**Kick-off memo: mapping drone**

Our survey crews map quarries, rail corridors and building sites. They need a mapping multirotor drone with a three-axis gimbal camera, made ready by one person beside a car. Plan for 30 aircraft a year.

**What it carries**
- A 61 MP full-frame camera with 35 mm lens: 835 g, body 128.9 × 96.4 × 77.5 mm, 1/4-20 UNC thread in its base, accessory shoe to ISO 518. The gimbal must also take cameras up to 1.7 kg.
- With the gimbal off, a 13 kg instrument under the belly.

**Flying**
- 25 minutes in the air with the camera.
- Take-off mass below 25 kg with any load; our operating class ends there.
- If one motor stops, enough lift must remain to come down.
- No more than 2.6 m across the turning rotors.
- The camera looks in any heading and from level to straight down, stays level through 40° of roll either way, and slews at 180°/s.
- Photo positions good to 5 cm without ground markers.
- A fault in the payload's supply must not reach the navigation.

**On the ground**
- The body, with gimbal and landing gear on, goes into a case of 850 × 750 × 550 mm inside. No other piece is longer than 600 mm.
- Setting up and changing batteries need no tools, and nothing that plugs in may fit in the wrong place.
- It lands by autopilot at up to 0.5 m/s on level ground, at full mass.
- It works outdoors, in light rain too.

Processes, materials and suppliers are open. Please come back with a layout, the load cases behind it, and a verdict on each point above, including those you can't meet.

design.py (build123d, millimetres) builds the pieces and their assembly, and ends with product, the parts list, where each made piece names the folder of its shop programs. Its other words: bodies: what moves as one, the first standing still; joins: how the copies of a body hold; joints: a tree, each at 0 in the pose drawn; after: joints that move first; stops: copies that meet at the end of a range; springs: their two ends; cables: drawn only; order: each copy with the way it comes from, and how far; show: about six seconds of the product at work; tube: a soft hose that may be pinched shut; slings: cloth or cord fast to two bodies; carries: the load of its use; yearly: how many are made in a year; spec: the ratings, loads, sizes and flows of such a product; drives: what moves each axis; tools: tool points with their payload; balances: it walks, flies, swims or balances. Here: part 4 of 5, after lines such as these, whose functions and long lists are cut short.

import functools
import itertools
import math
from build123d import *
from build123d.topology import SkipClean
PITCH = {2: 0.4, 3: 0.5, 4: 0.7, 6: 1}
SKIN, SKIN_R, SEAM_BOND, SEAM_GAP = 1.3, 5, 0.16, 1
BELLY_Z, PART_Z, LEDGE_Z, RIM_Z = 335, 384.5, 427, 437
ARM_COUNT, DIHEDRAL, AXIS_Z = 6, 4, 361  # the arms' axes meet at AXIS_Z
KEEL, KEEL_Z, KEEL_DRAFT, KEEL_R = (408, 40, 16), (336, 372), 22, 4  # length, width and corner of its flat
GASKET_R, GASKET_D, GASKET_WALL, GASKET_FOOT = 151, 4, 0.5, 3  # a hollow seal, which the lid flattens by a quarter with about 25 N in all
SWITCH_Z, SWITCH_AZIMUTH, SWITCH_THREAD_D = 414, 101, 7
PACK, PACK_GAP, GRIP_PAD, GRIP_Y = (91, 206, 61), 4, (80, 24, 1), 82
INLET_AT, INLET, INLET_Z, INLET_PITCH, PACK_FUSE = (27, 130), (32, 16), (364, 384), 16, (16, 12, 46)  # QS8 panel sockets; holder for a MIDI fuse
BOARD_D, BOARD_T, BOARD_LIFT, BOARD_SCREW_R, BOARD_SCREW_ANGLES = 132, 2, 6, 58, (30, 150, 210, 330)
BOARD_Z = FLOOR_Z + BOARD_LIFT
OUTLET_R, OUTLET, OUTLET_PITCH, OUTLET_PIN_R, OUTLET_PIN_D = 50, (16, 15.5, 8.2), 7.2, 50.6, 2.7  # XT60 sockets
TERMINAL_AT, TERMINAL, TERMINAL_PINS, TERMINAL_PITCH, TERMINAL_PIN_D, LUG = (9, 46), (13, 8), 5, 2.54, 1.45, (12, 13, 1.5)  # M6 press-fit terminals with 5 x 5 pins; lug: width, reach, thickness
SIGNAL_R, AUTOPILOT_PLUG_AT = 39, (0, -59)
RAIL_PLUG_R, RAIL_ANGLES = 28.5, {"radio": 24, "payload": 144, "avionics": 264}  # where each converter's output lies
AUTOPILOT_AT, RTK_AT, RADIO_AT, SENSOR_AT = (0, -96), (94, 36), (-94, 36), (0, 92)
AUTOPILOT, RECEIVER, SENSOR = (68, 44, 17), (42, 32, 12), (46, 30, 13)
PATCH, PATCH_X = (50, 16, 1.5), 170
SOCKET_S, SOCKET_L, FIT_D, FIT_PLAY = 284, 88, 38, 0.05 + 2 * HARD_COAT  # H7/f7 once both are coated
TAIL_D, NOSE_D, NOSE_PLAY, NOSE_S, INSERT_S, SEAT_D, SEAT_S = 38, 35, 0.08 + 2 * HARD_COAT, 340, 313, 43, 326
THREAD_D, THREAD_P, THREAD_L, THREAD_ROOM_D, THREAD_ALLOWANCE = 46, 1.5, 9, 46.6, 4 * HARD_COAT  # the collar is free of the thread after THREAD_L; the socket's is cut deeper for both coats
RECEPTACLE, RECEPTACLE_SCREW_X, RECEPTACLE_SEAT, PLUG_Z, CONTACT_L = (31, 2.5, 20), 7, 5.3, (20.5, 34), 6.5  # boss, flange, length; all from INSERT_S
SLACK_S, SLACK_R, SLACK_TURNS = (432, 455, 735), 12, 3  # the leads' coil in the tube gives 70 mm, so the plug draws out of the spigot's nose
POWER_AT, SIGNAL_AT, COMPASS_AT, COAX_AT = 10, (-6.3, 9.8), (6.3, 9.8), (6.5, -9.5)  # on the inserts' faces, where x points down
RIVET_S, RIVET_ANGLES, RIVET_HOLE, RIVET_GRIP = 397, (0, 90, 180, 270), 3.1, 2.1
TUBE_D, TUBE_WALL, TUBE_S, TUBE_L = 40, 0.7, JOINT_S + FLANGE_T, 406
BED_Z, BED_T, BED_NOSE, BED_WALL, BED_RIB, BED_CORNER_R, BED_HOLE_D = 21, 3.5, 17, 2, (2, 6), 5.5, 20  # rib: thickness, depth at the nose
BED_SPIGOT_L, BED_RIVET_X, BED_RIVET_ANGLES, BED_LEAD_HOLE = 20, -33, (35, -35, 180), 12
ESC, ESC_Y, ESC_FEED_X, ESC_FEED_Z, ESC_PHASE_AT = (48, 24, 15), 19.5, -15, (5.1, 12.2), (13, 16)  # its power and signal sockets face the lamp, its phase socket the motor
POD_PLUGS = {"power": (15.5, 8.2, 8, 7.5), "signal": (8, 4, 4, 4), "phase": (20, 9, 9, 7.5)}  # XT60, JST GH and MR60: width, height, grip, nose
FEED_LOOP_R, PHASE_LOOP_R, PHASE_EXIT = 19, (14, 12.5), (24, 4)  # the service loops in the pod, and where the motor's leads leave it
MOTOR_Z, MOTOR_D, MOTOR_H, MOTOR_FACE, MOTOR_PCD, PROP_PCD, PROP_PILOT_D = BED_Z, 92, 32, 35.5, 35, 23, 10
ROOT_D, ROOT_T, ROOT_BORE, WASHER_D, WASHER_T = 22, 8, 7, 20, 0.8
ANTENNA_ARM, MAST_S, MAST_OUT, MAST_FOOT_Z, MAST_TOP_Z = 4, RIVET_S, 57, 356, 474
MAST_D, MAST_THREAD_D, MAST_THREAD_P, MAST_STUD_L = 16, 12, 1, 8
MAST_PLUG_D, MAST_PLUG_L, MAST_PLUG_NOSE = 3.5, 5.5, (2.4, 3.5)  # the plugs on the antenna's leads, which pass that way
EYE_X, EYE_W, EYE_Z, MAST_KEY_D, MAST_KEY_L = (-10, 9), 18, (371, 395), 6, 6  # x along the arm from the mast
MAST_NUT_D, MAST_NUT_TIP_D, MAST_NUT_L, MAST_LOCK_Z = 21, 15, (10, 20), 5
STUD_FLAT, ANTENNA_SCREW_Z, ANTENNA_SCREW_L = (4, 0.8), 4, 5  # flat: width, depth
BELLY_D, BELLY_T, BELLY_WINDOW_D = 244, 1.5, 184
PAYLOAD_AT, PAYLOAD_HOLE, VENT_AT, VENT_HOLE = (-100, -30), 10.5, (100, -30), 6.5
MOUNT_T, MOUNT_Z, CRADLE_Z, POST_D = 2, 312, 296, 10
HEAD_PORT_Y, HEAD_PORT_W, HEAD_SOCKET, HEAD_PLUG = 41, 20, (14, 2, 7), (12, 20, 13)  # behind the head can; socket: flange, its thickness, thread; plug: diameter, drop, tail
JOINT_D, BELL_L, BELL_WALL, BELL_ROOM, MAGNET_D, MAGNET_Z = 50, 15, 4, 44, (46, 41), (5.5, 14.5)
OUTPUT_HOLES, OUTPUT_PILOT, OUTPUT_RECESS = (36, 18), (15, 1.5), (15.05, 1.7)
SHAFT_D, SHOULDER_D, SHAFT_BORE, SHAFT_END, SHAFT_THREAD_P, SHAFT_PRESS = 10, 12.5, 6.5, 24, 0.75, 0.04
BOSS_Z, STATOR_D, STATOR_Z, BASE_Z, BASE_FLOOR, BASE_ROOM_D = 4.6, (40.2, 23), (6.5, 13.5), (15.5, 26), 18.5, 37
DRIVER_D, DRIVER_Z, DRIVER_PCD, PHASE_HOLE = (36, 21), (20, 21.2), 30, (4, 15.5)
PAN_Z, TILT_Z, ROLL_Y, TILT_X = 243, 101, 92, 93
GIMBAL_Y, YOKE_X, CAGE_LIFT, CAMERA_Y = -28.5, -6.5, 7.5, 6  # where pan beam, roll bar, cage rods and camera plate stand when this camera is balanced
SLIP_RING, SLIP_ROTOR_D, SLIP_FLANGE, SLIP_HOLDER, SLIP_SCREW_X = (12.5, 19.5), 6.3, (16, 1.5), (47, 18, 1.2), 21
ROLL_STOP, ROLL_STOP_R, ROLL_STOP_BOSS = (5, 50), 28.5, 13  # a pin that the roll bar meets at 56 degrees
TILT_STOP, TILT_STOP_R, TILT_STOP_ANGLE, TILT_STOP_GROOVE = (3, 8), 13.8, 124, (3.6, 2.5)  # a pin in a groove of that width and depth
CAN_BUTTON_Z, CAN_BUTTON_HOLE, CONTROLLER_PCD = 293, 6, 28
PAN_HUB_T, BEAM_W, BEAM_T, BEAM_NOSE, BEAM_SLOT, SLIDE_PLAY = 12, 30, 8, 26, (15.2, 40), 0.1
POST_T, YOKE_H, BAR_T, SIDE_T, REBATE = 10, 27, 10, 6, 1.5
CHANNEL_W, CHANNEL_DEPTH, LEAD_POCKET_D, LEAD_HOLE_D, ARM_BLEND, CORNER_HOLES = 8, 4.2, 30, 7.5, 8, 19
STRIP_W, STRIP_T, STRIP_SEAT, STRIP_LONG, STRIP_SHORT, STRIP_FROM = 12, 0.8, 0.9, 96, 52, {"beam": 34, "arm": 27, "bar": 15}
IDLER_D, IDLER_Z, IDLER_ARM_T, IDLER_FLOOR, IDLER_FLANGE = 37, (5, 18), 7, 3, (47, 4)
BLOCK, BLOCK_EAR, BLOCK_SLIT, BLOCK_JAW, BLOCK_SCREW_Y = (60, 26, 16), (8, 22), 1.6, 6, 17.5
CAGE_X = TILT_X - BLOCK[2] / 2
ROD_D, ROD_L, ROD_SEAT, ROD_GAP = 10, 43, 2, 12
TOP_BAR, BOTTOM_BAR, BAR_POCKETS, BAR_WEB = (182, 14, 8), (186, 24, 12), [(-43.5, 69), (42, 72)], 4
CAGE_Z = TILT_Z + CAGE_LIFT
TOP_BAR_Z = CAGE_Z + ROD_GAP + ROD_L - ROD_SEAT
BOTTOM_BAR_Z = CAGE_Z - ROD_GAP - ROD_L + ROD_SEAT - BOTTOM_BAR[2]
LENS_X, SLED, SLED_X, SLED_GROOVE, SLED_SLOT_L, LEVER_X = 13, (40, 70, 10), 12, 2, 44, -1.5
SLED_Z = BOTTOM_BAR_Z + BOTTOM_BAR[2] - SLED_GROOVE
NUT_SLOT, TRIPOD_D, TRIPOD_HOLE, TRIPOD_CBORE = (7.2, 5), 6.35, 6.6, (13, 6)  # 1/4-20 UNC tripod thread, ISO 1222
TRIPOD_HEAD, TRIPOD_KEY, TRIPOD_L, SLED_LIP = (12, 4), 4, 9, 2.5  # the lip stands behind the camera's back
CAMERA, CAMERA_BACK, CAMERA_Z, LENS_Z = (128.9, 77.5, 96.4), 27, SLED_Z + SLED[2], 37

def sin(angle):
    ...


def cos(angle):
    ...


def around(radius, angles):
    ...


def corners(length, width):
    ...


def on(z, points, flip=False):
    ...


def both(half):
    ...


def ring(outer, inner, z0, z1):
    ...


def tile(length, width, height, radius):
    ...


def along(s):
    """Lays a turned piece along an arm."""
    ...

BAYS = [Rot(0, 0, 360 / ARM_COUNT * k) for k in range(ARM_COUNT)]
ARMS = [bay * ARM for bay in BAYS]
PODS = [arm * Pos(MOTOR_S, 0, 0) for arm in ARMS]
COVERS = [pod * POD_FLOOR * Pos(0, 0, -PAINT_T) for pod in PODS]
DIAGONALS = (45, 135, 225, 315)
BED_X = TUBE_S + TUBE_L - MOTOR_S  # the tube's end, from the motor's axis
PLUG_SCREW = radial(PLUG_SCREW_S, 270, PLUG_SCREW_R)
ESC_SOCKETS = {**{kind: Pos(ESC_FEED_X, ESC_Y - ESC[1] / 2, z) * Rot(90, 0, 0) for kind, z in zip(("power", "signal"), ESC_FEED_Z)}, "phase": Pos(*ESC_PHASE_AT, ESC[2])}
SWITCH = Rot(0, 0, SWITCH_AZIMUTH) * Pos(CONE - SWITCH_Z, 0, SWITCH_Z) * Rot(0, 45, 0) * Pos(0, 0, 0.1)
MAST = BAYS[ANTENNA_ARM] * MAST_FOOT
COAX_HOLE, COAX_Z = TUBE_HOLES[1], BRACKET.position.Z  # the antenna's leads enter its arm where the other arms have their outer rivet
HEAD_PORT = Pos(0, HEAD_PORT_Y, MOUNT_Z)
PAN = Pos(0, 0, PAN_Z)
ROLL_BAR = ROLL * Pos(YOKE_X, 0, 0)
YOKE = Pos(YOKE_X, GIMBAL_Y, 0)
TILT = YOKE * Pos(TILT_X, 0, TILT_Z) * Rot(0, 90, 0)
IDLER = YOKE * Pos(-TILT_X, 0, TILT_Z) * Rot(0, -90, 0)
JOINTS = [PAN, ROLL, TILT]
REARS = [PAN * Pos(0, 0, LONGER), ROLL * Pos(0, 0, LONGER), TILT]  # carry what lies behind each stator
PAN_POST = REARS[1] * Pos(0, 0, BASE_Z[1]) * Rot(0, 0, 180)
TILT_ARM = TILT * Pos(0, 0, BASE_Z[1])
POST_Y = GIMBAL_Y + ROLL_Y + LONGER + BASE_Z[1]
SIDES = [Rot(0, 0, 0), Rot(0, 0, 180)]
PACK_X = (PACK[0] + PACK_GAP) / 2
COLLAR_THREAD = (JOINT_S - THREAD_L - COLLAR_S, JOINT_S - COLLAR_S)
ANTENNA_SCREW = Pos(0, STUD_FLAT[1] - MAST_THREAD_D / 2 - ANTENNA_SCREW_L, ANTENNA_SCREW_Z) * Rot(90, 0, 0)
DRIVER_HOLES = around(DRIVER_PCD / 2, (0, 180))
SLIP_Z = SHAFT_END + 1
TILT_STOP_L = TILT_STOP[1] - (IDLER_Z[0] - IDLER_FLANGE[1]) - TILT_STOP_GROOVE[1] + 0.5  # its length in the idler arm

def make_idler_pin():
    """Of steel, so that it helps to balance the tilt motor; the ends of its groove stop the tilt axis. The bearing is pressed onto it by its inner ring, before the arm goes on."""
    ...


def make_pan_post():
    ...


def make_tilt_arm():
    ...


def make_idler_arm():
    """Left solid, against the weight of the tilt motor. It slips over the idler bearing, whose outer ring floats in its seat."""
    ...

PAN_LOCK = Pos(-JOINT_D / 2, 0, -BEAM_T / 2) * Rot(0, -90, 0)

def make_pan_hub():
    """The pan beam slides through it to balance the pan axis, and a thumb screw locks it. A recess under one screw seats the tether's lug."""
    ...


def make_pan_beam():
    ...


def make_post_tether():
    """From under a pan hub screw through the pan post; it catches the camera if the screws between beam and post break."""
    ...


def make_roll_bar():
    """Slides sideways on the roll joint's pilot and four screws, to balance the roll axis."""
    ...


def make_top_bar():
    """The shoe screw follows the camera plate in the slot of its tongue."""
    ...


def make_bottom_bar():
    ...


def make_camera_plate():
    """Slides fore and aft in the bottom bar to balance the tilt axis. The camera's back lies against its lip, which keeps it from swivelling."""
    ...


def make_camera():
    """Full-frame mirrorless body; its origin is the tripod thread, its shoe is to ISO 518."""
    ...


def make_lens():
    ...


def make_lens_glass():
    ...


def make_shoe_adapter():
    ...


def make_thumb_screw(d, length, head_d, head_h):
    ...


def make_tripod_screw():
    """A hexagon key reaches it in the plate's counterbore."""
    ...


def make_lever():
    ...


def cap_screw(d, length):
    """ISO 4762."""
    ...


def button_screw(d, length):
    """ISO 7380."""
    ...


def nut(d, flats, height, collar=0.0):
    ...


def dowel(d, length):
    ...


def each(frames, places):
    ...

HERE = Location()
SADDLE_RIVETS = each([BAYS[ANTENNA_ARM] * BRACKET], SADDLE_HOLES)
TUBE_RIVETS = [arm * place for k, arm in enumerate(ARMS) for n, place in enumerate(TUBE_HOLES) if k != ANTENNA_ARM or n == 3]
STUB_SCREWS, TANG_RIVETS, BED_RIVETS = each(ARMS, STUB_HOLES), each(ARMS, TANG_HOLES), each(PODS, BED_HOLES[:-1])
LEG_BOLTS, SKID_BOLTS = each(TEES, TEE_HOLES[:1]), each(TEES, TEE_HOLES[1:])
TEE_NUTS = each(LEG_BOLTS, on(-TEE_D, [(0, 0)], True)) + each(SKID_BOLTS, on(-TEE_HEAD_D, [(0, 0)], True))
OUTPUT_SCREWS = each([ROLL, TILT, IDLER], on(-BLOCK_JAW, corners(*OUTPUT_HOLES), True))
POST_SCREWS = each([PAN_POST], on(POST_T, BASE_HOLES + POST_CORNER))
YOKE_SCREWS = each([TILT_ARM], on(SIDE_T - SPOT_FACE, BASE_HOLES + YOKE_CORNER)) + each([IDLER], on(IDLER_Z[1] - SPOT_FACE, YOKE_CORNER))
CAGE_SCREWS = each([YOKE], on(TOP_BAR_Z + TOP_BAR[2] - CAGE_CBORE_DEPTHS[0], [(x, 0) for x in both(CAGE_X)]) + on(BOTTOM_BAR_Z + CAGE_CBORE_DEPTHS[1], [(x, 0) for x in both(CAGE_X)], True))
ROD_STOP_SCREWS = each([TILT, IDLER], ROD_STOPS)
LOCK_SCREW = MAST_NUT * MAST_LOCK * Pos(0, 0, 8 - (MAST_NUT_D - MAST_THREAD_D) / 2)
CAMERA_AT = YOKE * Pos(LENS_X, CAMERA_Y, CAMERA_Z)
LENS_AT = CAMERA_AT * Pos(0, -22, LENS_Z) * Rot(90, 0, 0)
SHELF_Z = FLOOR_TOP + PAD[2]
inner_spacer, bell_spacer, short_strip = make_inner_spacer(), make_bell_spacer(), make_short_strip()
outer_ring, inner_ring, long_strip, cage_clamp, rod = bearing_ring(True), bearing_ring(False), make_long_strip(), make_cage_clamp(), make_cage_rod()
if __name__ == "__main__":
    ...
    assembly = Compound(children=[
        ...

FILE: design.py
        *[place * cap_screw(2, 5) for place in each(REARS, on(DRIVER_Z[1], DRIVER_HOLES))],  # Driver screw
        PAN * make_pan_hub(),  # Pan hub-1
        *[place * button_screw(3, 16) for place in each([PAN], on(-PAN_HUB_T, corners(*OUTPUT_HOLES), True))],  # Pan hub screw
        PAN * PAN_LOCK * Pos(0, 0, 12 - (JOINT_D - BEAM_W + SLIDE_PLAY) / 2) * make_thumb_screw(4, 12, 9, 9),  # Pan lock screw-1
        PAN * make_pan_beam(),  # Pan beam-1
        PAN_POST * make_pan_post(),  # Pan post-1
        *[place * button_screw(3, 16) for place in POST_SCREWS],  # Pan post screw
        PAN * make_post_tether(),  # Post tether-1
        PAN_POST * Pos(0, -ROLL_STOP_R, POST_T - ROLL_STOP[1]) * dowel(*ROLL_STOP),  # Roll stop pin-1
        ROLL_BAR * make_roll_bar(),  # Roll bar-1
        TILT_ARM * make_tilt_arm(),  # Tilt arm-1
        IDLER * make_idler_arm(),  # Idler arm-1
        IDLER * Pos(0, TILT_STOP_R, IDLER_Z[0] + TILT_STOP_L - TILT_STOP[1]) * dowel(*TILT_STOP),  # Tilt stop pin-1
        *[place * button_screw(3, 10) for place in YOKE_SCREWS],  # Yoke screw
        PAN_POST * Pos(0, STRIP_FROM["arm"], 0.1) * long_strip,  # Long harness strip-1
        ROLL_BAR * Pos(STRIP_FROM["bar"], 0, 0.1 - BAR_T) * Rot(0, 0, -90) * long_strip,  # Long harness strip-2
        TILT_ARM * Pos(0, STRIP_FROM["arm"], 0.1) * short_strip,  # Short harness strip-1
        PAN * Pos(0, STRIP_FROM["beam"], 0.1 - BEAM_T) * short_strip,  # Short harness strip-2
        IDLER * make_idler_pin(),  # Idler pin-1
        *[place * cage_clamp for place in (TILT, IDLER)],  # Cage clamp
        *[place * cap_screw(3, 10) for place in OUTPUT_SCREWS],  # Output screw
        TILT * ring(LEAD_HOLE_D - 0.05, 6, -BLOCK[2], -2),  # Cage bush-1
        *[place * make_thumb_screw(3, 14, 16, 4) for place in each([TILT, IDLER], on(-BLOCK[2], [(0, -BLOCK_SCREW_Y)], True))],  # Cage clamp screw
        *[YOKE * Pos(0, 0, CAGE_Z) * Rot(a, 0, 0) * side * Pos(-CAGE_X, 0, ROD_GAP) * rod for a in (0, 180) for side in SIDES],  # Cage rod
        *[place * button_screw(3, 5) for place in ROD_STOP_SCREWS],  # Rod stop screw
        YOKE * Pos(0, 0, TOP_BAR_Z) * make_top_bar(),  # Top bar-1
        YOKE * Pos(0, 0, BOTTOM_BAR_Z) * make_bottom_bar(),  # Bottom bar-1
        *[place * button_screw(4, 12) for place in CAGE_SCREWS],  # Cage screw
        YOKE * Pos(56, 0, BOTTOM_BAR_Z + BOTTOM_BAR[2]) * tile(22, 16, 5, 2),  # Inertial sensor-1
        YOKE * Pos(SLED_X, CAMERA_Y, SLED_Z) * make_camera_plate(),  # Camera plate-1
        YOKE * Pos(LEVER_X, 0, CAMERA_Z - NUT_SLOT[1]) * Rot(0, 0, 30) * nut(4, 7, 3.2),  # Plate nut-1
        YOKE * Pos(LEVER_X, 0, BOTTOM_BAR_Z - WASHER_T) * ring(9, 4.3, 0, WASHER_T),  # Lever washer-1
        YOKE * Pos(LEVER_X, 0, BOTTOM_BAR_Z - WASHER_T) * Rot(180, 0, 0) * make_lever(),  # Plate lever-1
        YOKE * Pos(LENS_X, CAMERA_Y, SLED_Z + TRIPOD_CBORE[1]) * Rot(180, 0, 0) * make_tripod_screw(),  # Tripod screw-1
        CAMERA_AT * make_camera(),  # Camera-1
        LENS_AT * make_lens(),  # Lens-1
        LENS_AT * make_lens_glass(),  # Lens glass-1
        CAMERA_AT * Pos(0, 0, CAMERA[2]) * make_shoe_adapter(),  # Shoe adapter-1
        YOKE * Pos(LENS_X, CAMERA_Y, TOP_BAR_Z + TOP_BAR[2]) * make_thumb_screw(4, 12, 16, 6),  # Shoe screw-1
    ])


# ---------------------------------------------------------------- the product
def copies(name, count, first=1):
    return [f"{name}-{n}" for n in range(first, first + count)]


def share(name, k, count=1):
    """The copies that belong to arm or joint k."""
    return copies(name, count, k * count + 1)


def spot(frame, x=0.0, y=0.0, z=0.0):
    return [round(v, 3) for v in (frame * Pos(x, y, z)).position]


def way(frame, x=0.0, y=0.0, z=1.0):
    return [round(v, 5) for v in ((frame * Pos(x, y, z)).position - frame.position).normalized()]


def put(names, towards=None, travel=40, **more):
    step = {"put": [names] if isinstance(names, str) else names, **more}
    return {**step, "from": list(towards), "travel": travel} if towards else step


def group(name, *steps):
    return {"group": name, "steps": list(steps)}


def drive_in(name, places, numbers=None, travel=30):
    """Screws go in along their own axes; those that point the same way share a step."""
    steps = {}
    for n in numbers or range(1, len(places) + 1):
        steps.setdefault(tuple(way(places[n - 1])), []).append(f"{name}-{n}")
    return [put(names, towards, travel) for towards, names in steps.items()]


def numbers(k, count):
    return range(k * count + 1, (k + 1) * count + 1)


def made(folder, material, finish, **more):
    return {"folder": folder, "material": material, "finish": finish, **more}


def bought(name, finish, material=None, grams=None, threads=None, flexible=False):
    more = {"material": material, "grams": grams, "threads": threads, "flexible": flexible}
    return {"bought": name, "finish": finish, **{key: value for key, value in more.items() if value}}


def thread(male, d, pitch, start, end, at=(0, 0)):
    return {"male": male, "d": d, "pitch": pitch, "from": [*at, start], "to": [*at, end]}


ABOVE, BELOW, FRONT, REAR, LEFT, RIGHT = (0, 0, 1), (0, 0, -1), (0, -1, 0), (0, 1, 0), (-1, 0, 0), (1, 0, 0)
AL6061, AL7075, PHENOLIC = "aluminium 6061-T6", "aluminium 7075-T6", "phenolic laminate"
WHITE, BLACK, GREY, SILVER, DARK = "#f2f2f0 paint", "#1b1b1d anodised aluminium", "#2e2f33 anodised aluminium", "aluminium", "#1b1b1d plastic"
BLACK_STEEL, BRIGHT_STEEL = "blackened steel", "stainless steel"
MOTOR = "brushless outrunner motor 92 x 32, 100 rpm/V, 48 V 1500 W"
GIMBAL_MOTOR, TILT_MOTOR = "frameless brushless gimbal motor 46 x 16, 12 V, 0.4 N m", "frameless brushless gimbal motor 46 x 9, 12 V, 0.2 N m"
SLIP_UNIT = "capsule slip ring 12.5 x 19.5, 12 circuits of 2 A"
TILT_NAMES = {"Joint base": "Tilt base", "Joint bell": "Tilt bell", "Joint shaft": "Tilt shaft", "Bearing spacer": "Tilt bearing spacer", "Inner ring spacer": "Tilt inner spacer",
              "Gimbal stator": "Tilt stator", "Gimbal rotor": "Tilt rotor"}
ANTENNA_NAMES = {"Arm spigot": "Antenna arm spigot", "Arm tube": "Antenna arm tube"}
POD_PLUG_NAMES = {"power": "Pod power plug", "signal": "Pod signal plug", "phase": "Phase plug"}
HINGE_UNIT, CAMERA_UNIT = "butt hinge 30 x 26", "61 MP full-frame camera with 35 mm f/2.8 lens"
ARM_RANGE, JOINT_RANGE = range(ARM_COUNT), range(len(JOINTS))
TUBE_RIVET_ARMS = [k for k in ARM_RANGE for n in range(4) if k != ANTENNA_ARM or n == 3]


def blades_of(k):
    return share("Propeller blade CW" if k % 2 else "Propeller blade CCW", k // 2, 2)


def of_arm(k, name):
    """That piece's copy in arm k; the antenna's arm has a spigot and a tube of its own."""
    if name not in ANTENNA_NAMES:
        return f"{name}-{k + 1}"
    return f"{ANTENNA_NAMES[name]}-1" if k == ANTENNA_ARM else f"{name}-{k + 1 - (k > ANTENNA_ARM)}"


def of_joint(k, *names):
    """Those pieces' copies in joint k; the tilt joint has shorter ones of its own."""
    return [f"{TILT_NAMES[name]}-1" if JOINTS[k] is TILT and name in TILT_NAMES else f"{name}-{k + 1}" for name in names]


def fixed_side(k):
    return [*of_joint(k, "Joint base", "Bearing spacer", "Bearing wave washer", "Gimbal stator", "Driver board"), *share("Bearing outer ring", k, 2), *share("Driver screw", k, 2)]


def moving_side(k):
    return [*of_joint(k, "Joint bell", "Gimbal rotor", "Joint shaft", "Bell spacer", "Inner ring spacer", "Shaft nut", "Encoder ring"), *share("Bearing inner ring", k, 2)]


def bearing(n):
    return [f"Bearing outer ring-{n}", f"Bearing inner ring-{n}"]


def joint_groups(k):
    n, rear, front = k + 1, way(JOINTS[k]), way(JOINTS[k], z=-1)
    return [group(f"joint rotor {n}", put(of_joint(k, "Joint bell")), put(of_joint(k, "Joint shaft"), front), put(of_joint(k, "Gimbal rotor", "Bell spacer"), rear)),
            group(f"joint {n}", put(of_joint(k, "Joint base")), put(bearing(2 * n - 1), rear), put(of_joint(k, "Bearing spacer", "Inner ring spacer"), rear),
                  put(f"Bearing wave washer-{n}", rear), put(bearing(2 * n), rear), put(of_joint(k, "Gimbal stator"), front), put(f"@joint rotor {n}", front),
                  put(f"Shaft nut-{n}", rear), put(f"Encoder ring-{n}", rear), put(f"Driver board-{n}", rear), put(share("Driver screw", k, 2), rear))]


def root_group(k):
    n, out = k + 1, way(ARMS[k], 1, 0, 0)
    return group(f"arm root {n}", put(f"Arm socket-{n}"), put(f"Key pin-{n}", way(ARMS[k]), 10), put(f"Root brace-{n}", way(ARMS[k], -1, 0, 0)),
                 *drive_in("Tang rivet", TANG_RIVETS, numbers(k, 4), 20), put(f"Arm receptacle-{n}", out, 70), put(share("Receptacle screw", k, 2), out, 70), put(share("Code pin", k, 2), out, 70))


def mast_steps():
    """The antenna's leads go down the mast and across into the arm before the key screw shuts their way, and out by the spigot's open nose to the arm's plug."""
    side = way(ARMS[ANTENNA_ARM], 0, -1, 0)
    return [put("Coax bush-1", side, 10), put("Mast bracket-1", side), *drive_in("Saddle rivet", SADDLE_RIVETS, travel=10), put("Mast-1", ABOVE, 50), put("Mast key screw-1", side, 10),
            put("Mast nut-1", BELOW), put("Mast lock screw-1", way(LOCK_SCREW), 10), put("GNSS antenna-1", ABOVE), put("Antenna screw-1", side, 15)]


def arm_groups(k):
    """The plug goes in with its leads on it, which are fed through the tube from the nose. The pod's three plugs are pushed in while its cover hangs on their loops."""
    n, out, inward, up, down = k + 1, way(ARMS[k], 1, 0, 0), way(ARMS[k], -1, 0, 0), way(ARMS[k]), way(ARMS[k], z=-1)
    floor, has_mast = COVERS[k], k == ANTENNA_ARM
    return [group(f"mount {n}", put(f"Motor mount-{n}"), put(f"Mount grommet-{n}", out)),
            group(f"pod cover {n}", put(f"Pod cover-{n}"), put([f"Speed controller-{n}", f"Position lamp-{n}"], way(floor)),
                  *(put(f"{name}-{n}", way(floor * ESC_SOCKETS[kind]), 12) for kind, name in POD_PLUG_NAMES.items())),
            group(f"collar {n}", put(f"Collar-{n}"), put(f"Collar O-ring-{n}", out, 10)),
            group(f"plug {n}", put(f"Arm plug-{n}"), put(share("Code pin", ARM_COUNT + k, 2), inward), put(f"Plug O-ring-{n}", out, 15), *[put(["Coax plug-1", "Compass plug-1"], out, 10)] * has_mast),
            group(f"arm {n}", put(of_arm(k, "Arm spigot")), put(f"Arm O-ring-{n}", inward, 65), put(f"@collar {n}", out, 70), put(of_arm(k, "Arm tube"), out, 50),
                  *drive_in("Tube rivet", TUBE_RIVETS, [i + 1 for i, arm in enumerate(TUBE_RIVET_ARMS) if arm == k], 10), *mast_steps() * has_mast,
                  put(f"@plug {n}", inward, 45), put(f"Plug screw-{n}", way(ARMS[k] * PLUG_SCREW), 10),
                  put(f"Pod-{n}", out, 100), put(f"@mount {n}", path=[[round(far * v, 3) for v in towards] for far, towards in ((BED_SPIGOT_L + 1, out), (60, up))]),
                  *drive_in("Mount rivet", BED_RIVETS, numbers(k, 2), 25), put(f"Pod rivet-{n}", down),
                  put([f"Motor stator-{n}", f"Motor winding-{n}", *share("Motor bearing", k, 2), f"Motor bell-{n}"], up), put(share("Motor screw, thread lock", k, 4), down, 70),
                  put(f"@pod cover {n}", way(floor, z=-1)), put(share("Cover screw", k, 3), way(floor, z=-1)))]


def propeller_steps(k):
    n, up, washers = k + 1, way(ARMS[k]), share("Blade washer", k, 4)
    return [put(f"Propeller hub-{n}", up), put(share("Hub screw, thread lock", k, 4), up), put(share("Blade sleeve", k, 2), up), put(washers[::2], up), put(blades_of(k), up),
            put(washers[1::2], up), put(f"Hub cap-{n}", up), put(share("Blade bolt, thread lock", k, 2), up)]


def skid_group(k):
    ends = [way(SIDES[k], 0, y, 0) for y in (-1, 1)]
    return group(f"skid {k + 1}", put(f"Skid-{k + 1}"), *(put(name, end, 260) for name, end in zip(share("Skid tee", k, 2), ends)), *drive_in("Skid bolt", SKID_BOLTS, numbers(k, 2)),
                 *drive_in("Tee nut", TEE_NUTS, numbers(k + 2, 2)), *(put(name, end) for name, end in zip(share("Skid cap", k, 2), ends[::-1])))


def lead(d, colour, *points):
    """A cable through (body, frame, point, direction) in turn."""
    return {"d": d, "finish": f"{colour} rubber", "through": [[body, spot(frame, *point), way(frame, *towards)] for body, frame, point, towards in points]}


def in_frame(frame, *points, body="frame"):
    return [(body, frame, point, towards) for point, towards in points]


def curl(centre, radius, angles, heights):
    """Points and directions on a helix about z, a quarter turn or less apart."""
    (first, last), (low, high) = angles, heights
    count, turn, rise = math.ceil(abs(last - first) / 90), math.copysign(1, last - first), (high - low) / radius / math.radians(abs(last - first))
    stations = [(first + (last - first) * n / count, low + (high - low) * n / count) for n in range(count + 1)]
    return [((centre[0] + radius * cos(a), centre[1] + radius * sin(a), z), (-turn * sin(a), turn * cos(a), rise)) for a, z in stations]


def feed_lead(k, d, colour, contact, kind, aside, up):
    """From a contact of the arm's plug, coiled along the tube, through the grommet and once round the pod to its plug on the speed controller."""
    (straight, *coil), start = SLACK_S, math.degrees(math.atan2(contact[1], contact[0]))
    return lead(d, colour, *in_frame(ARMS[k] * along(0), *(((*contact, s), ABOVE) for s in (INSERT_S + PLUG_Z[1], straight)),
                                     *curl((0, 0), SLACK_R, (start + 35, start + 360 * SLACK_TURNS - 35), coil)),
                *in_frame(PODS[k], *(((x, aside, up), RIGHT) for x in (BED_X - 4, BED_X + BED_WALL + 2)),
                          *curl((ESC_FEED_X + FEED_LOOP_R, -FEED_LOOP_R), FEED_LOOP_R + aside, (90, -180), (up - 3, up - 26))),
                *in_frame(COVERS[k] * ESC_SOCKETS[kind], ((-2 * aside, 0, POD_PLUGS[kind][2]), BELOW)))


def phase_lead(k, colour, aside):
    """From under the motor, round the pod's other side, to the phase plug."""
    (x, y), (wide, tight), bend = PHASE_EXIT, PHASE_LOOP_R, 10
    return lead(3, colour, *in_frame(PODS[k], ((x, y - aside, MOTOR_Z), BELOW), ((x - bend, y - aside, MOTOR_Z - bend), LEFT), *curl((0, y + wide), wide + aside, (-90, -180), (7.5, -1.5)),
                                     *curl((tight - wide, ESC_PHASE_AT[1] + bend), tight + aside, (180, 0), (-3, -2))),
                *in_frame(COVERS[k] * ESC_SOCKETS["phase"], ((1.2 * aside, 0, POD_PLUGS["phase"][2]), BELOW)))


def arm_leads(k):
    bay, arm, top, signal, leads = BAYS[k], ARMS[k], BOARD_Z + BOARD_T, (SIGNAL_AT[1], -SIGNAL_AT[0]), []
    for side, colour in ((-1, "black"), (1, "red")):
        y = POWER_AT * side
        leads += [lead(3.5, colour, *in_frame(bay, ((OUTLET_R + OUTLET[0] + 8, side * OUTLET_PITCH / 2, top + OUTLET[2] / 2), RIGHT),
                                              ((90, side * 5.5, 349), (1, 0.05 * side, 0.08)), ((150, 7 * side, 361), (1, 0, 0.3))),
                       *in_frame(arm, ((220, y, 0), RIGHT), ((INSERT_S, y, 0), RIGHT))),
                  feed_lead(k, 3.5, colour, (0, y), "power", 1.8 * side, -1.2)]
    return leads + [
        lead(3, "grey", *in_frame(bay, ((SIGNAL_R, 0, top + 4), ABOVE), ((SIGNAL_R + 14, 2, 362), RIGHT), ((90, 4.5, 362), RIGHT), ((150, 4.5, 368), (1, 0, 0.25))),
             *in_frame(arm, ((220, *signal), RIGHT), ((INSERT_S, *signal), RIGHT))),
        feed_lead(k, 3, "grey", SIGNAL_AT, "signal", 0, 1.6),
        lead(1.4, "grey", *in_frame(COVERS[k], ((0, 0, 6), ABOVE), ((0, 0, ESC[2]), ABOVE), ((-1.5, 6, ESC[2] + 6), (-1, 4, 0)), ((-3, 12, ESC[2]), BELOW))),
        *(phase_lead(k, colour, aside) for colour, aside in zip(("red", "yellow", "blue"), (-3.3, 0, 3.3)))]


def gimbal_leads():
    """Four thin leads side by side from the slip ring's rotor through the hollow shafts and the arms' channels."""
    depth, bend = (STRIP_SEAT + CHANNEL_DEPTH) / 2, 5.4
    beam, post, bar, side = PAN_Z - BEAM_T + depth, POST_Y + depth, GIMBAL_Y + ROLL_Y - BAR_T + depth, YOKE_X + TILT_X + BASE_Z[1] + depth

    def to_roll(o):
        return [*in_frame(REARS[0], ((o, 0, SHAFT_END - 4), BELOW), body="pan"),
                *in_frame(HERE, ((o, 0, beam + bend), BELOW), ((o, bend, beam), REAR), ((o, post - bend, beam), REAR), ((o, post, beam - bend), BELOW), body="pan")]

    def to_tilt(o):
        return [*to_roll(o), *in_frame(HERE, ((o, post, TILT_Z + bend), BELOW), ((o, post - bend, TILT_Z), FRONT), body="pan"),
                *in_frame(Pos(0, 0, TILT_Z + o), ((0, bar + bend, 0), FRONT), ((bend, bar, 0), RIGHT), ((side - bend, bar, 0), RIGHT), ((side, bar - bend, 0), FRONT), body="roll")]

    def to_cage(o):
        return [*to_tilt(o), *in_frame(Pos(0, GIMBAL_Y, TILT_Z + o), ((side, bend, 0), FRONT), ((side - bend, 0, 0), LEFT), body="roll"),
                *in_frame(YOKE, ((TILT_X - BLOCK[2], 0, TILT_Z + o), LEFT), body="tilt")]

    def to_driver(frame, body, o):
        return in_frame(frame, ((o, 18, depth), FRONT), ((o, 13.5, depth - 4.5), BELOW), ((o, 13.5, DRIVER_Z[1] - BASE_Z[1]), BELOW), body=body)

    sensor_top = BOTTOM_BAR_Z + BOTTOM_BAR[2] + 2.5
    return [*(lead(1.3, "black", *in_frame(HERE, ((0, 7.5 * way_out, MOUNT_Z - 7.6), BELOW)), *in_frame(REARS[0], ((0, 4 * way_out, SLIP_Z + SLIP_RING[1]), BELOW))) for way_out in (-1, 1)),
            lead(1.3, "black", *to_roll(2.1), *to_driver(PAN_POST, "pan", -2.1)),
            lead(1.3, "black", *to_tilt(-1.4), *to_driver(TILT_ARM, "roll", 1.4)),
            lead(1.3, "black", *to_cage(1.4), *in_frame(YOKE, ((LENS_X + 50, CAMERA_Y - 4, TILT_Z + 1.4), LEFT), body="tilt")),
            lead(1.3, "black", *to_cage(0), *in_frame(YOKE, ((71.5, 0, TILT_Z - 5.5), BELOW), ((73, 0, sensor_top + 6), BELOW), ((67, 0, sensor_top), LEFT), body="tilt")),
            *(lead(1, "grey", *in_frame(HERE, ((-JOINT_D / 2 + 6, y, CAN_BUTTON_Z), RIGHT), ((-13, 6 * y, MOUNT_Z - 7.6), ABOVE))) for y in both(1.3)),
            lead(1.3, "black", *in_frame(HERE, ((0, -13, MOUNT_Z - 7.6), BELOW)), *in_frame(REARS[0], ((0, -13.5, DRIVER_Z[1]), BELOW))),
            *(lead(2.5, "red", *in_frame(frame, ((0, PHASE_HOLE[1], DRIVER_Z[0]), BELOW), ((0, PHASE_HOLE[1], BASE_Z[0] + 1), BELOW), ((2.6, 15, STATOR_Z[1] + 1.3), (1, 0, -1)), body=body))
              for frame, body in zip(REARS, ("frame", "pan", "roll")))]


def mast_lead(d, colour, side, contact):
    """From the antenna down the mast, through the bracket's web and the arm's wall, and by a loop of slack to its plug in the back of the arm's."""
    (x, y), aside, far = contact, 0.9 * side, SLACK_S[0] - 8
    out, back = Vector(far, -9, 11 * side), Vector(far, y / 2, -x)
    return lead(d, colour, *in_frame(MAST * Pos(aside, 0, 0), ((0, 0, MAST_TOP_Z + MAST_STUD_L + 2), BELOW), ((0, 0, COAX_Z + 30), BELOW), ((0, -1.8, COAX_Z + 5), BELOW), ((0, 3, COAX_Z), REAR)),
                *in_frame(ARMS[ANTENNA_ARM], ((RIVET_S + aside, -TUBE_D / 2 + 1, 0), REAR), ((RIVET_S + 3, -12.5, 6 * side), (0.7, 0.4, side)), (tuple(out), RIGHT),
                          (tuple((out + back + Vector((out - back).length, 0, 0)) / 2), tuple(back - out)), (tuple(back), LEFT), ((INSERT_S + PLUG_Z[1] + MAST_PLUG_L, y, -x), LEFT)))

def body_leads():
    top, (x, y), (px, py), leads = BOARD_Z + BOARD_T, INLET_AT, PAYLOAD_AT, []
    radio_plug, payload_plug = around(RAIL_PLUG_R, (RAIL_ANGLES["radio"], RAIL_ANGLES["payload"]))
    inner, outer, nose, socket_top = x - INLET_PITCH / 2, x + INLET_PITCH / 2, AUTOPILOT_AT[1] + AUTOPILOT[1] / 2, BELLY_Z - BELLY_T + 10
    slot_z, tail, tail_z = BELLY_Z - BELLY_T - 7, HEAD_PLUG[2], MOUNT_Z - HEAD_SOCKET[1] - HEAD_PLUG[1] + HEAD_PLUG[0] / 2
    for pack, minus, plus in ((-PACK_X, -outer, -inner), (PACK_X, inner, outer)):
        leads += [lead(6.3, "black", *in_frame(HERE, ((pack - 16, PACK[1] / 2, 426), REAR), ((minus, y, INLET_Z[1] + 14), BELOW))),
                  lead(6.3, "red", *in_frame(HERE, ((pack, PACK[1] / 2 + PACK_FUSE[1], 426), REAR), ((plus, y, INLET_Z[1] + 14), BELOW)))]
    leads.append(lead(6.3, "red", *in_frame(HERE, ((-inner, y, INLET_Z[0]), BELOW), ((0, y, INLET_Z[0] - inner), RIGHT), ((inner, y, INLET_Z[0]), ABOVE))))
    for side, colour in ((-1, "black"), (1, "red")):
        leads += [lead(6.3, colour, *in_frame(HERE, ((side * outer, y, INLET_Z[0]), BELOW), ((side * 19, SENSOR_AT[1] + SENSOR[1] / 2, 345), FRONT))),
                  lead(6.3, colour, *in_frame(HERE, ((side * TERMINAL_AT[0], SENSOR_AT[1] - SENSOR[1] / 2, 350), FRONT),
                                              ((side * TERMINAL_AT[0], TERMINAL_AT[1] + LUG[1], top + TERMINAL[1] + LUG[2] / 2), FRONT))),
                  lead(2.5, "grey", *in_frame(HERE, ((side * 18, nose, 353), REAR), ((side * 24, -15, 366), (side * 0.3, 1, 0)), ((side * 73, 40, 349), (side, 0, 0))))]
    return leads + [
        lead(3, "grey", *in_frame(HERE, ((*AUTOPILOT_PLUG_AT, top + 6), ABOVE), ((0, -66, top + 15), FRONT), ((0, nose - 6, SHELF_Z + AUTOPILOT[2]), BELOW))),
        lead(2, "red", *in_frame(HERE, ((24, nose, 353), REAR), ((30, -17, 366), (0.3, 1, 0)), ((73, 35, 349), RIGHT))),
        lead(2, "grey", *in_frame(HERE, ((6, nose, 354), REAR), ((2, 0, 366), REAR), ((0, 50, 362), (0, 1, -0.2)), ((0, SENSOR_AT[1] - SENSOR[1] / 2, 350), REAR))),
        lead(2, "grey", *in_frame(SWITCH, ((0, 0, -19.1), BELOW)), *in_frame(HERE, ((-55, 146, 368), (0, -1, -0.8)), ((-45, 105, 361), (0.3, -1, 0)), ((-6, 0, 368), FRONT), ((-6, nose, 354), FRONT))),
        lead(1.4, "black", *in_frame(HERE, ((-115, 28, 346), LEFT), ((-138, 12, 345), (-1, -0.5, -0.1)), ((-152, 6, KEEL_Z[0] + SKIN + 0.1 + PATCH[2]), BELOW))),
        lead(1.4, "black", *in_frame(HERE, ((-73, 48, 349), RIGHT), ((0, 18, 369), RIGHT), ((85, 13, 357), (1, 0, -0.2)), ((135, 11, 346), (1, 0, -0.1)),
                                     ((152, 6, KEEL_Z[0] + SKIN + 0.1 + PATCH[2]), BELOW))),
        lead(2, "red", *in_frame(HERE, ((*radio_plug, top + 6), ABOVE), ((14, 14, 362), (-1, 0.2, 0)), ((-45, 26, 361), (-1, 0.2, -0.1)), ((-73, 33, 349), LEFT))),
        lead(3, "red", *in_frame(HERE, ((*payload_plug, top + 10), ABOVE), ((-36, 6, 366.5), (-1, -0.8, 0)), ((px + 14, py + 3, 360), (-1, -0.3, -0.3)), ((px + 2, py, socket_top), BELOW))),
        lead(2, "grey", *in_frame(HERE, ((-26, nose, 354), REAR), ((-36, -46, 366), (-1, 0.8, 0)), ((px + 14, py - 3, 362), LEFT), ((px - 1.5, py - 2, socket_top), BELOW))),
        lead(2, "grey", *in_frame(HERE, ((-73, 25, 349), RIGHT), ((-58, 12, 360), (0, -1, 0.4)), ((-70, -20, 366), (-1, -0.6, 0)), ((px - 1.5, py + 2, socket_top), BELOW))),
        lead(3, "black", *in_frame(HERE, ((px + 13, py, slot_z), RIGHT), ((-45, -12, slot_z), (0.7, 1, 0)), ((-14, HEAD_PORT_Y + tail, slot_z), (0.45, 1, 0)),
                                   ((-5, HEAD_PORT_Y + tail + (slot_z - tail_z) / 2, (slot_z + tail_z) / 2), (0.3, 0, -1)), ((0, HEAD_PORT_Y + tail, tail_z), FRONT))),
        lead(3, "black", *in_frame(HEAD_PORT, ((0, 0, HEAD_SOCKET[2]), ABOVE), ((0, -10, HEAD_SOCKET[2] + 10), FRONT)),
             *in_frame(HERE, ((0, 13, MOUNT_Z + HEAD_SOCKET[2] + 9), FRONT), ((0, 0, MOUNT_Z + MOUNT_T), BELOW), ((2, 0, MOUNT_Z - 6), (0.5, 0, -1)))),
        mast_lead(1.13, "black", 1, COAX_AT), mast_lead(1.6, "grey", -1, COMPASS_AT),
        lead(2, "grey", *in_frame(ARMS[ANTENNA_ARM], *(((s, COMPASS_AT[1], -COMPASS_AT[0]), LEFT) for s in (INSERT_S, SOCKET_S)), ((220, 7, -7), LEFT)),
             *in_frame(BAYS[ANTENNA_ARM], ((150, 13, 357), (-1, 0.1, -0.15))), *in_frame(HERE, ((-AUTOPILOT[0] / 2, AUTOPILOT_AT[1] - 10, 349), RIGHT))),
        lead(1.8, "black", *in_frame(ARMS[ANTENNA_ARM], *(((s, COAX_AT[1], -COAX_AT[0]), LEFT) for s in (INSERT_S, SOCKET_S)), ((220, -7, -7), LEFT)),
             *in_frame(BAYS[ANTENNA_ARM], ((140, -13, 358), (-1, 0, -0.1)), ((70, -10, 366), LEFT)), *in_frame(HERE, ((35, 20, 368), (1, 0.6, 0)), ((73, 30, 349), RIGHT)))]


product = {
    "name": "Six-rotor mapping drone with three-axis gimbal camera",
    "yearly": 30,
    "pieces": {
        "Lower skin": made("lower_skin", "ASA", WHITE),
        "Upper skin": made("upper_skin", "ASA", WHITE),
        "Lid": made("lid", "ASA", WHITE),
        "Wall brace": made("wall_brace", "ASA", DARK),
        "Hinge nut cap": made("hinge_nut_cap", "ASA", DARK),
        "Latch box": made("latch_box", "ASA", DARK),
        "Latch slider": made("latch_slider", "ASA", DARK),
        "Latch spring": made("latch_spring", "stainless steel 304", BRIGHT_STEEL),
        "Keeper": made("keeper", "ASA", DARK),
        "Lanyard eye": made("lanyard_eye", "ASA", DARK),
        "Floor plate": made("floor_plate", AL7075, BLACK),
        "Root brace": made("root_brace", AL7075, BLACK),
        "Deck ring": made("deck_ring", AL7075, BLACK),
        "Deck": made("deck", PHENOLIC, DARK),
        "Grip pad": made("grip_pad", "rubber EPDM", "black rubber"),
        "Avionics pad": made("avionics_pad", "foam", "grey rubber"),
        "Power board": made("power_board", "FR4", "green"),
        "Arm socket": made("socket", AL6061, BLACK, threads=[thread(True, THREAD_D, THREAD_P, SOCKET_L, SOCKET_L - THREAD_L)]),
        "Arm spigot": made("spigot", AL7075, BLACK),
        "Collar": made("collar", AL6061, BLACK, threads=[thread(False, THREAD_D, THREAD_P, *COLLAR_THREAD)]),
        "Arm tube": made("arm_tube", AL7075, WHITE),
        "Pod": made("pod", "ASA", WHITE),
        "Motor mount": made("motor_mount", AL6061, BLACK),
        "Pod cover": made("pod_cover", "aluminium 5052-H32", BLACK),
        "Propeller hub": made("prop_hub", AL7075, BLACK),
        "Hub cap": made("hub_cap", AL7075, BLACK),
        "Blade sleeve": made("blade_sleeve", AL7075, BLACK),
        "Mast bracket": made("mast_bracket", AL6061, WHITE),
        "Mast": made("mast", AL6061, SILVER, threads=[thread(True, MAST_THREAD_D, MAST_THREAD_P, 0, EYE_Z[0] - MAST_FOOT_Z + 3)]),
        "Mast nut": made("mast_nut", AL6061, SILVER, threads=[thread(False, MAST_THREAD_D, MAST_THREAD_P, 0, MAST_NUT_L[1])]),
        "Belly plate": made("belly_plate", PHENOLIC, DARK),
        "Leg arch": made("leg_arch", "alloy steel 42CrMo4", "#1b1b1d paint"),
        "Leg clamp": made("leg_clamp", AL6061, BLACK),
        "Skid tee": made("skid_tee", AL6061, BLACK),
        "Skid": made("skid", AL7075, GREY),
        "Mount post": made("mount_post", AL6061, BLACK),
        "Damper cradle": made("cradle", AL6061, BLACK),
        "Mount plate": made("mount_plate", AL6061, BLACK),
        "Head can": made("head_can", AL6061, GREY),
        "Joint base": made("joint_base", AL6061, GREY),
        "Joint bell": made("joint_bell", AL7075, GREY),
        "Joint shaft": made("joint_shaft", AL7075, SILVER),
        "Bearing spacer": made("bearing_spacer", AL6061, SILVER),
        "Inner ring spacer": made("inner_spacer", AL6061, SILVER),
        "Bell spacer": made("bell_spacer", AL6061, SILVER),
        "Tilt base": made("tilt_base", AL6061, GREY),
        "Tilt bell": made("tilt_bell", AL7075, GREY),
        "Tilt shaft": made("tilt_shaft", AL7075, SILVER),
        "Tilt bearing spacer": made("tilt_bearing_spacer", AL6061, SILVER),
        "Tilt inner spacer": made("tilt_inner_spacer", AL6061, SILVER),
        "Slip ring holder": made("slip_holder", "aluminium 5052-H32", BLACK),
        "Idler pin": made("idler_pin", "stainless steel 303", BLACK_STEEL),
        "Pan hub": made("pan_hub", AL6061, GREY),
        "Pan beam": made("pan_beam", AL6061, BLACK),
        "Pan post": made("pan_post", AL6061, BLACK),
        "Roll bar": made("roll_bar", AL6061, BLACK),
        "Tilt arm": made("tilt_arm", AL6061, GREY),
        "Idler arm": made("idler_arm", AL6061, GREY),
        "Long harness strip": made("long_strip", "aluminium 5052-H32", BLACK),
        "Short harness strip": made("short_strip", "aluminium 5052-H32", BLACK),
        "Cage clamp": made("cage_clamp", AL6061, GREY),
        "Cage rod": made("cage_rod", AL6061, GREY),
        "Top bar": made("top_bar", AL6061, GREY),
        "Bottom bar": made("bottom_bar", AL6061, GREY),
        "Camera plate": made("camera_plate", AL6061, BLACK),
        "Antenna arm spigot": made("antenna_spigot", AL7075, BLACK),
        "Antenna arm tube": made("antenna_tube", AL7075, WHITE),
        "Hinge body leaf": bought(HINGE_UNIT, BRIGHT_STEEL, "stainless steel 304", 6),
        "Hinge lid leaf": bought(HINGE_UNIT, BRIGHT_STEEL, "stainless steel 304", 4),
        "Arming switch": bought("sealed panel push button M7x0.75, IP67, 24 V 1 A", "red plastic", "PA6", 3, [thread(True, SWITCH_THREAD_D, 0.75, 3, -SKIN)]),
        "Switch nut": bought("panel nut M7x0.75", "nickel", "brass C360", 0.5, [thread(False, SWITCH_THREAD_D, 0.75, 0, 1.8)]),
        "Lid lanyard": bought("aramid cord 1.5 mm with a ring lug and an end stop", "black fabric", "fabric", 2),
        "Lid gasket": {**bought("self-adhesive hollow seal strip 4 x 0.5, silicone of 40 Shore A", "black rubber", "silicone", 7), "tube": GASKET_D},
        "Head grommet": bought("cable grommet for a 12 mm hole", "black rubber", "rubber EPDM", 0.6),
        "Mount grommet": bought("cable grommet 8 mm for a 12 mm hole", "black rubber", "rubber EPDM", 0.5),
        "Coax bush": bought("nylon cable bush 7.5 x 6 x 3", "white plastic", "PA6", 0.06),
        "Coax plug": bought("MMCX straight plug for 1.13 mm coaxial lead", "gold", "brass C360", 0.4),
        "Compass plug": bought("keyed nano circular plug, 4 poles, 3.5 mm", DARK, "PBT-GF30 V0", 0.2),
        "Cage bush": bought("nylon cable bush 7.5 x 6 x 14", DARK, "PA6", 0.3),
        "Battery": bought("lithium polymer battery 6S 22.2 V 22 Ah with protection and thermistor", "#2a3f66 plastic", "PVC", 2460),
        "Battery fuse": bought("MIDI fuse 58 V 150 A in its holder", DARK, "PA6", 22),
        "Battery strap": bought("hook-and-loop strap 20 x 350", "black fabric", "fabric", 5),
        "Battery socket": bought("QS8 anti-spark panel socket, 110 A, 180 A peak", DARK, "PA6", 18),
        "Battery plug": bought("QS8 anti-spark plug, 110 A, 180 A peak", DARK, "PA6", 16),
        "Power outlet": bought("XT60PW-F board socket 60 A", "yellow plastic", "PA6", 4),
        "Outlet plug": bought("XT60 plug 60 A", "yellow plastic", "PA6", 3),
        "Supply terminal": bought("M6 press-fit power terminal, 25 pins, 250 A, with ring lug", "tin", "brass C260", 16),
        "Arm fuse": bought("surface-mount fuse 11 x 5 x 4, 40 A, 60 V DC", "white plastic", "PBT-GF30 V0", 0.8),
        "Flight controller": bought("autopilot flight controller 5 V 3 W with two IMUs, barometer and compass", "orange plastic", "PC", 60),
        "RTK receiver": bought("multiband RTK/PPK GNSS receiver 5 V 1 W", SILVER, AL6061, 30),
        "Radio": bought("2.4 GHz control and video link 12 V 4 W", DARK, "PC", 45),
        "Current sensor": bought("Hall current sensor and power module 60 V 200 A", DARK, "PC", 35),
        "Link antenna": bought("2.4 GHz patch antenna", DARK, "PC", 3),
        "Arm receptacle": bought("keyed hybrid socket insert with floating contacts, 2 x 40 A, 8 signal and 1 coaxial", DARK, "PBT-GF30 V0", 12),
        "Arm plug": bought("keyed hybrid pin insert, 2 x 40 A, 8 signal and 1 coaxial contact", DARK, "PBT-GF30 V0", 10),
        "Arm O-ring": bought("ORING 38x1.5", "black rubber", "rubber NBR"),
        "Plug O-ring": bought("ORING 30x1.5", "black rubber", "rubber NBR"),
        "Collar O-ring": bought("ORING 40x1.5", "black rubber", "rubber NBR"),
        "Tube rivet": bought("RIVET 3x2.1", BLACK, "aluminium 5052-H32"),  # sealed blind rivets, set from outside
        "Mount rivet": bought("RIVET 3x2.1", BLACK, "aluminium 5052-H32"),  # blind as well
        "Pod rivet": bought("RIVET 3x3.5", BLACK, "aluminium 5052-H32"),  # blind as well
        "Saddle rivet": bought("RIVET 3x4.25", SILVER, "aluminium 5052-H32"),  # blind as well
        "Tang rivet": bought("RIVET 4x10", SILVER, "aluminium 5052-H32"),
        "Motor stator": bought(MOTOR, BLACK, AL6061, 100, [thread(False, 4, 0.7, 0, 7, at) for at in around(MOTOR_PCD / 2, DIAGONALS)]),
        "Motor winding": bought(MOTOR, "copper", "copper", 55),
        "Motor bearing": bought(MOTOR, BRIGHT_STEEL, "bearing steel 100Cr6", 6),
        "Motor bell": bought(MOTOR, BLACK, AL6061, 105, [thread(False, 3, 0.5, MOTOR_FACE, MOTOR_FACE - 7.5, at) for at in around(PROP_PCD / 2, DIAGONALS)]),
        "Speed controller": bought("potted brushless speed controller 12S 60 A, CAN, with plug sockets and a lamp output", DARK, "PC", 35),
        "Pod power plug": bought("XT60 plug 60 A", "yellow plastic", "PA6", 3),
        "Pod signal plug": bought("JST GH latching plug, 3 poles", "white plastic", "PA6", 0.2),
        "Phase plug": bought("MR60 plug, 3 poles, 60 A", "yellow plastic", "PA6", 4),
        "Position lamp": bought("LED position lamp 12 V 0.5 W", "white plastic", "PC", 2),
        "Propeller blade CCW": bought("carbon folding propeller blade 28 x 9.2, CCW", "#232325 plastic", "PA6-GF30", 38),
        "Propeller blade CW": bought("carbon folding propeller blade 28 x 9.2, CW", "#232325 plastic", "PA6-GF30", 38),
        "Blade washer": bought("PTFE thrust washer 20 x 7.1 x 0.8", DARK, "PTFE", 0.5),
        "GNSS antenna": bought("multiband GNSS antenna with compass, 5 V 0.5 W, CAN", "#c4c6c9 paint", "ASA", 110,
                               [{"male": False, "d": 3, "pitch": PITCH[3], "from": spot(ANTENNA_SCREW), "to": [0, -MAST_THREAD_D / 2, ANTENNA_SCREW_Z]}]),
        "Mast lock screw": bought("knurled thumb screw M3x8", BRIGHT_STEEL, "stainless steel 303", 1.5, [thread(True, 3, 0.5, 0, -8)]),
        "Payload connector": bought("right-angle circular connector, 12 poles, M10, with its plug", "nickel", "brass C360", 14, [thread(True, 10, 0.75, 0, 10)]),
        "Connector nut": bought("ISO4035 M10x0.75", BRIGHT_STEEL),
        "Head socket": bought("push-pull circular panel socket, 12 poles, M10", "nickel", "brass C360", 4, [thread(True, 10, 0.75, 0, HEAD_SOCKET[2])]),
        "Head socket nut": bought("panel nut M10x0.75", "nickel", "brass C360", 1.4, [thread(False, 10, 0.75, 0, 2.5)]),
        "Head plug": bought("push-pull right-angle circular plug, 12 poles", DARK, "PBT-GF30 V0", 7),
        "Pressure vent": bought("open static port M6x0.75, bore 3.5, with insect gauze", DARK, "PA6", 1, [thread(True, 6, 0.75, 0, 8)]),
        "Vent nut": bought("ISO4035 M6x0.75", BRIGHT_STEEL),
        "Skid cap": bought("end cap for 12 mm tube", "black rubber", "rubber EPDM", 2),
        "Damper": bought("vibration damper ball 15 x 14", "black rubber", "silicone", 2.5),
        "Gimbal controller": bought("gimbal controller board 12 V, CAN", "green", "FR4", 8, [thread(False, 2, 0.4, 0, -5.5, at) for at in around(CONTROLLER_PCD / 2, (90, 270))]),
        "Gimbal button": bought("miniature push button 12 V 50 mA", DARK, "PA6", 1),
        "Slip ring housing": bought(SLIP_UNIT, DARK, "PC", 4),
        "Slip ring rotor": bought(SLIP_UNIT, DARK, "PC", 2),
        "Gimbal stator": bought(GIMBAL_MOTOR, "copper", "electrical steel M270-35A", 66),
        "Gimbal rotor": bought(GIMBAL_MOTOR, "steel", "mild steel S235", 39),
        "Tilt stator": bought(TILT_MOTOR, "copper", "electrical steel M270-35A", 38),
        "Tilt rotor": bought(TILT_MOTOR, "steel", "mild steel S235", 22),
        "Bearing wave washer": bought("wave spring washer 18.7 x 16.5 x 0.2, 1.1 high, 10 N at 0.7", BRIGHT_STEEL, "stainless spring steel 301", 0.1, flexible=True),
        "Bearing outer ring": bought("BEARING 6800", BRIGHT_STEEL),
        "Bearing inner ring": bought("BEARING 6800", BRIGHT_STEEL),
        "Shaft nut": bought("KM0 shaft nut M10x0.75", BRIGHT_STEEL, "stainless steel 304", 4, [thread(False, SHAFT_D, SHAFT_THREAD_P, 0, 4)]),
        "Encoder ring": bought("magnetic encoder ring 18 x 10 x 1.5", "nickel", "sintered steel", 2),
        "Driver board": bought("brushless driver board 12 V 3 A with 14-bit magnetic encoder, CAN", "green", "FR4", 4),
        "Inertial sensor": bought("IMU module 5 V, CAN", DARK, "PC", 4),
        "Post screw": bought("knurled thumb screw M4x25, head 14, with nylon patch", BRIGHT_STEEL, "stainless steel 303", 8.5, [thread(True, 4, 0.7, 0, -25)]),
        "Post tether": bought("stainless wire rope 2 mm with a ring lug and an end stop", BRIGHT_STEEL, "stainless steel 304", 5),
        "Pan lock screw": bought("knurled thumb screw M4x12", BLACK_STEEL, "stainless steel 303", 5, [thread(True, 4, 0.7, 0, -12)]),
        "Cage clamp screw": bought("knurled thumb screw M3x14, head 16, with nylon patch", BRIGHT_STEEL, "stainless steel 303", 7, [thread(True, 3, 0.5, 0, -14)]),
        "Shoe screw": bought("knurled thumb screw M4x12, wide head", GREY, AL6061, 4, [thread(True, 4, 0.7, 0, -12)]),
        "Shoe adapter": bought("accessory shoe adapter ISO 518 to M4", BLACK, AL6061, 3, [thread(False, 4, 0.7, TOP_BAR_Z - CAMERA_Z - CAMERA[2], -3.4)]),
        "Tripod screw": bought("camera screw 1/4-20 x 9 with 4 mm hexagon socket", BRIGHT_STEEL, "stainless steel 303", 5, [thread(True, TRIPOD_D, 1.27, 0, -TRIPOD_L)]),
        "Plate lever": bought("clamping lever M4x20", GREY, "zinc", 7, [thread(True, 4, 0.7, 0, -20)]),
        "Camera": bought(CAMERA_UNIT, "#202022 plastic", "PC", 665, [thread(False, TRIPOD_D, 1.27, 0, 7)]),
        "Lens": bought(CAMERA_UNIT, "#262628 plastic", "PC", 150),
        "Lens glass": bought(CAMERA_UNIT, "#5a463c plastic", "glass", 20),
        "Floor nut": bought("CLINCH M4", BRIGHT_STEEL),
        "Deck standoff": bought("STANDOFF M3x6", BRIGHT_STEEL),
        "Board standoff": bought("STANDOFF M3x6", BRIGHT_STEEL),
        "Hinge nut": bought("ISO4032 M3", BRIGHT_STEEL),
        "Tee nut": bought("ISO10511 M3", BRIGHT_STEEL),
        "Plate nut": bought("ISO4032 M4", BRIGHT_STEEL),
        "Lever washer": bought("ISO7089 M4", BRIGHT_STEEL),
        "Latch stop screw": bought("TAPPING 2.2x13", BRIGHT_STEEL),
        "Cover screw": bought("TAPPING 2.9x9.5", BLACK_STEEL),
        **{name: bought(size, BRIGHT_STEEL) for name, size in {
            "Hinge screw": "ISO7380 M3x6", "Deck screw": "ISO7380 M3x6", "Board screw": "ISO7380 M3x6", "Ring screw": "ISO7380 M3x8",
            "Motor screw, thread lock": "ISO7380 M4x10", "Leg bolt": "ISO7380 M3x20", "Skid bolt": "ISO7380 M3x25", "Controller screw": "ISO4762 M2x6", "Driver screw": "ISO4762 M2x5",
            "Holder screw": "ISO4762 M2x5", "Receptacle screw": "ISO4762 M3x10", "Antenna screw": "ISO4026 M3x5", "Plug screw": "ISO4026 M3x4", "Mast key screw": "ISO7380 M6x6",
            "Key pin": "ISO2338 3x8", "Code pin": "ISO2338 2x10", "Roll stop pin": "ISO2338 5x50", "Tilt stop pin": "ISO2338 3x8"}.items()},
        **{name: bought(size, BLACK_STEEL) for name, size in {
            "Stub screw": "ISO7380 M3x5", "Floor screw": "ISO7380 M3x8", "Hub screw, thread lock": "ISO4762 M3x10", "Blade bolt, thread lock": "ISO7380 M4x18",
            "Clamp bolt, nylon patch": "ISO4762 M4x20", "Head screw": "ISO4762 M3x45", "Pan hub screw": "ISO7380 M3x16",
            "Pan post screw": "ISO7380 M3x16", "Yoke screw": "ISO7380 M3x10", "Output screw": "ISO4762 M3x10", "Cage screw": "ISO7380 M4x12", "Rod stop screw": "ISO7380 M3x5"}.items()},
    },
    # The arms unplug, the blades fold on their sleeves, and pan beam, roll bar, cage rods and camera plate slide for balance; all are listed as they are in flight
    "bodies": {
        "frame": ["Lower skin-1"],
        **{f"rotor {k + 1}": [f"Motor bell-{k + 1}", f"Propeller hub-{k + 1}", f"Hub cap-{k + 1}", *share("Hub screw, thread lock", k, 4), *share("Blade washer", k, 4), *blades_of(k),
                              *share("Blade sleeve", k, 2), *share("Blade bolt, thread lock", k, 2)] for k in ARM_RANGE},
        "pan": [*moving_side(0), *fixed_side(1), "Pan hub-1", *copies("Pan hub screw", 4), "Pan lock screw-1", "Pan beam-1", "Pan post-1", *copies("Pan post screw", 6), "Post tether-1",
                "Roll stop pin-1", "Slip ring rotor-1", "Long harness strip-1", "Short harness strip-2"],
        "roll": [*moving_side(1), *fixed_side(2), "Roll bar-1", *copies("Output screw", 4), "Tilt arm-1", "Idler arm-1", *copies("Yoke screw", 8),
                 "Tilt stop pin-1", "Long harness strip-2", "Short harness strip-1", "Bearing outer ring-7"],
        "tilt": [*moving_side(2), "Bearing inner ring-7", "Idler pin-1", *copies("Cage clamp", 2), "Cage bush-1", *copies("Output screw", 8, 5), *copies("Cage clamp screw", 2),
                 *copies("Cage rod", 4), *copies("Rod stop screw", 4), "Top bar-1", "Bottom bar-1", *copies("Cage screw", 4), "Inertial sensor-1",
                 "Camera plate-1", "Plate nut-1", "Lever washer-1", "Plate lever-1", "Tripod screw-1", "Camera-1", "Lens-1", "Lens glass-1", "Shoe adapter-1", "Shoe screw-1"],
        "lid": ["Lid-1", "Keeper-1", "Lanyard eye-1", "Hinge lid leaf-1", *copies("Hinge screw", 2, 3), *copies("Hinge nut", 2, 3)],
        "latch": ["Latch slider-1"],
    },
    # Every screw and shaft nut in a metal thread is set with thread lock, or has a nylon patch where it touches ASA; thumb screws and self-locking nuts need none.
    # Screws through the skins and the latch box are bedded in sealant, which is not listed as a join
    "joins": [
        *([a, b, "glue"] for a, b in [
            ("Upper skin-1", "Lower skin-1"), ("Lid gasket-1", "Upper skin-1"), ("Latch box-1", "Upper skin-1"), ("Keeper-1", "Lid-1"), ("Lanyard eye-1", "Lid-1"),
            ("Mast bracket-1", "Antenna arm tube-1"), ("Coax bush-1", "Antenna arm spigot-1"), ("Hinge nut cap-1", "Upper skin-1"),
            *zip(copies("Battery fuse", 2), copies("Battery", 2)), *((name, "Deck-1") for name in copies("Grip pad", 4)),
            *((name, "Deck ring-1") for name in copies("Battery socket", 2)), *((name, "Floor plate-1") for name in copies("Avionics pad", 4)),
            *zip(("Flight controller-1", "RTK receiver-1", "Radio-1", "Current sensor-1"), copies("Avionics pad", 4)), *((name, "Lower skin-1") for name in copies("Link antenna", 2)),
            *((f"{a}-{n}", f"{b}-1") for n in range(1, 7) for a, b in (("Wall brace", "Lower skin"), ("Wall brace", "Upper skin"), ("Arm socket", "Lower skin"), ("Arm socket", "Upper skin"),
                                                                     ("Root brace", "Floor plate"), ("Root brace", "Deck ring"))),
            *((of_arm(k, a), of_arm(k, b)) for k in ARM_RANGE for a, b in (("Root brace", "Arm socket"), ("Arm tube", "Arm spigot"), ("Motor mount", "Arm tube"),
                                                                         ("Pod", "Arm tube"), ("Speed controller", "Pod cover"), ("Position lamp", "Pod cover"))),
            *((name, f"Arm receptacle-{n // 2 + 1}") for n, name in enumerate(copies("Code pin", 12))), *((name, f"Arm plug-{n // 2 + 1}") for n, name in enumerate(copies("Code pin", 12, 13))),
            *(of_joint(k, *pair) for k in JOINT_RANGE for pair in (("Gimbal stator", "Joint base"), ("Gimbal rotor", "Joint bell"), ("Encoder ring", "Shaft nut"))),
            *zip(copies("Long harness strip", 2), ("Pan post-1", "Roll bar-1")), *zip(copies("Short harness strip", 2), ("Tilt arm-1", "Pan beam-1")), ("Inertial sensor-1", "Bottom bar-1"),
            *((f"Bearing outer ring-{n + 1}", *of_joint(n // 2, "Joint base")) for n in range(6)),
            ("Slip ring housing-1", "Slip ring holder-1"), ("Slip ring rotor-1", "Joint shaft-1"),
            *zip(copies("Mount post", 4), (f"Damper cradle-{n}" for n in (1, 2, 2, 1))),
            ("Gimbal button-1", "Head can-1"), ("Cage bush-1", "Cage clamp-1"), *((f"Skid tee-{n + 1}", f"Skid-{n // 2 + 1}") for n in range(4))]),
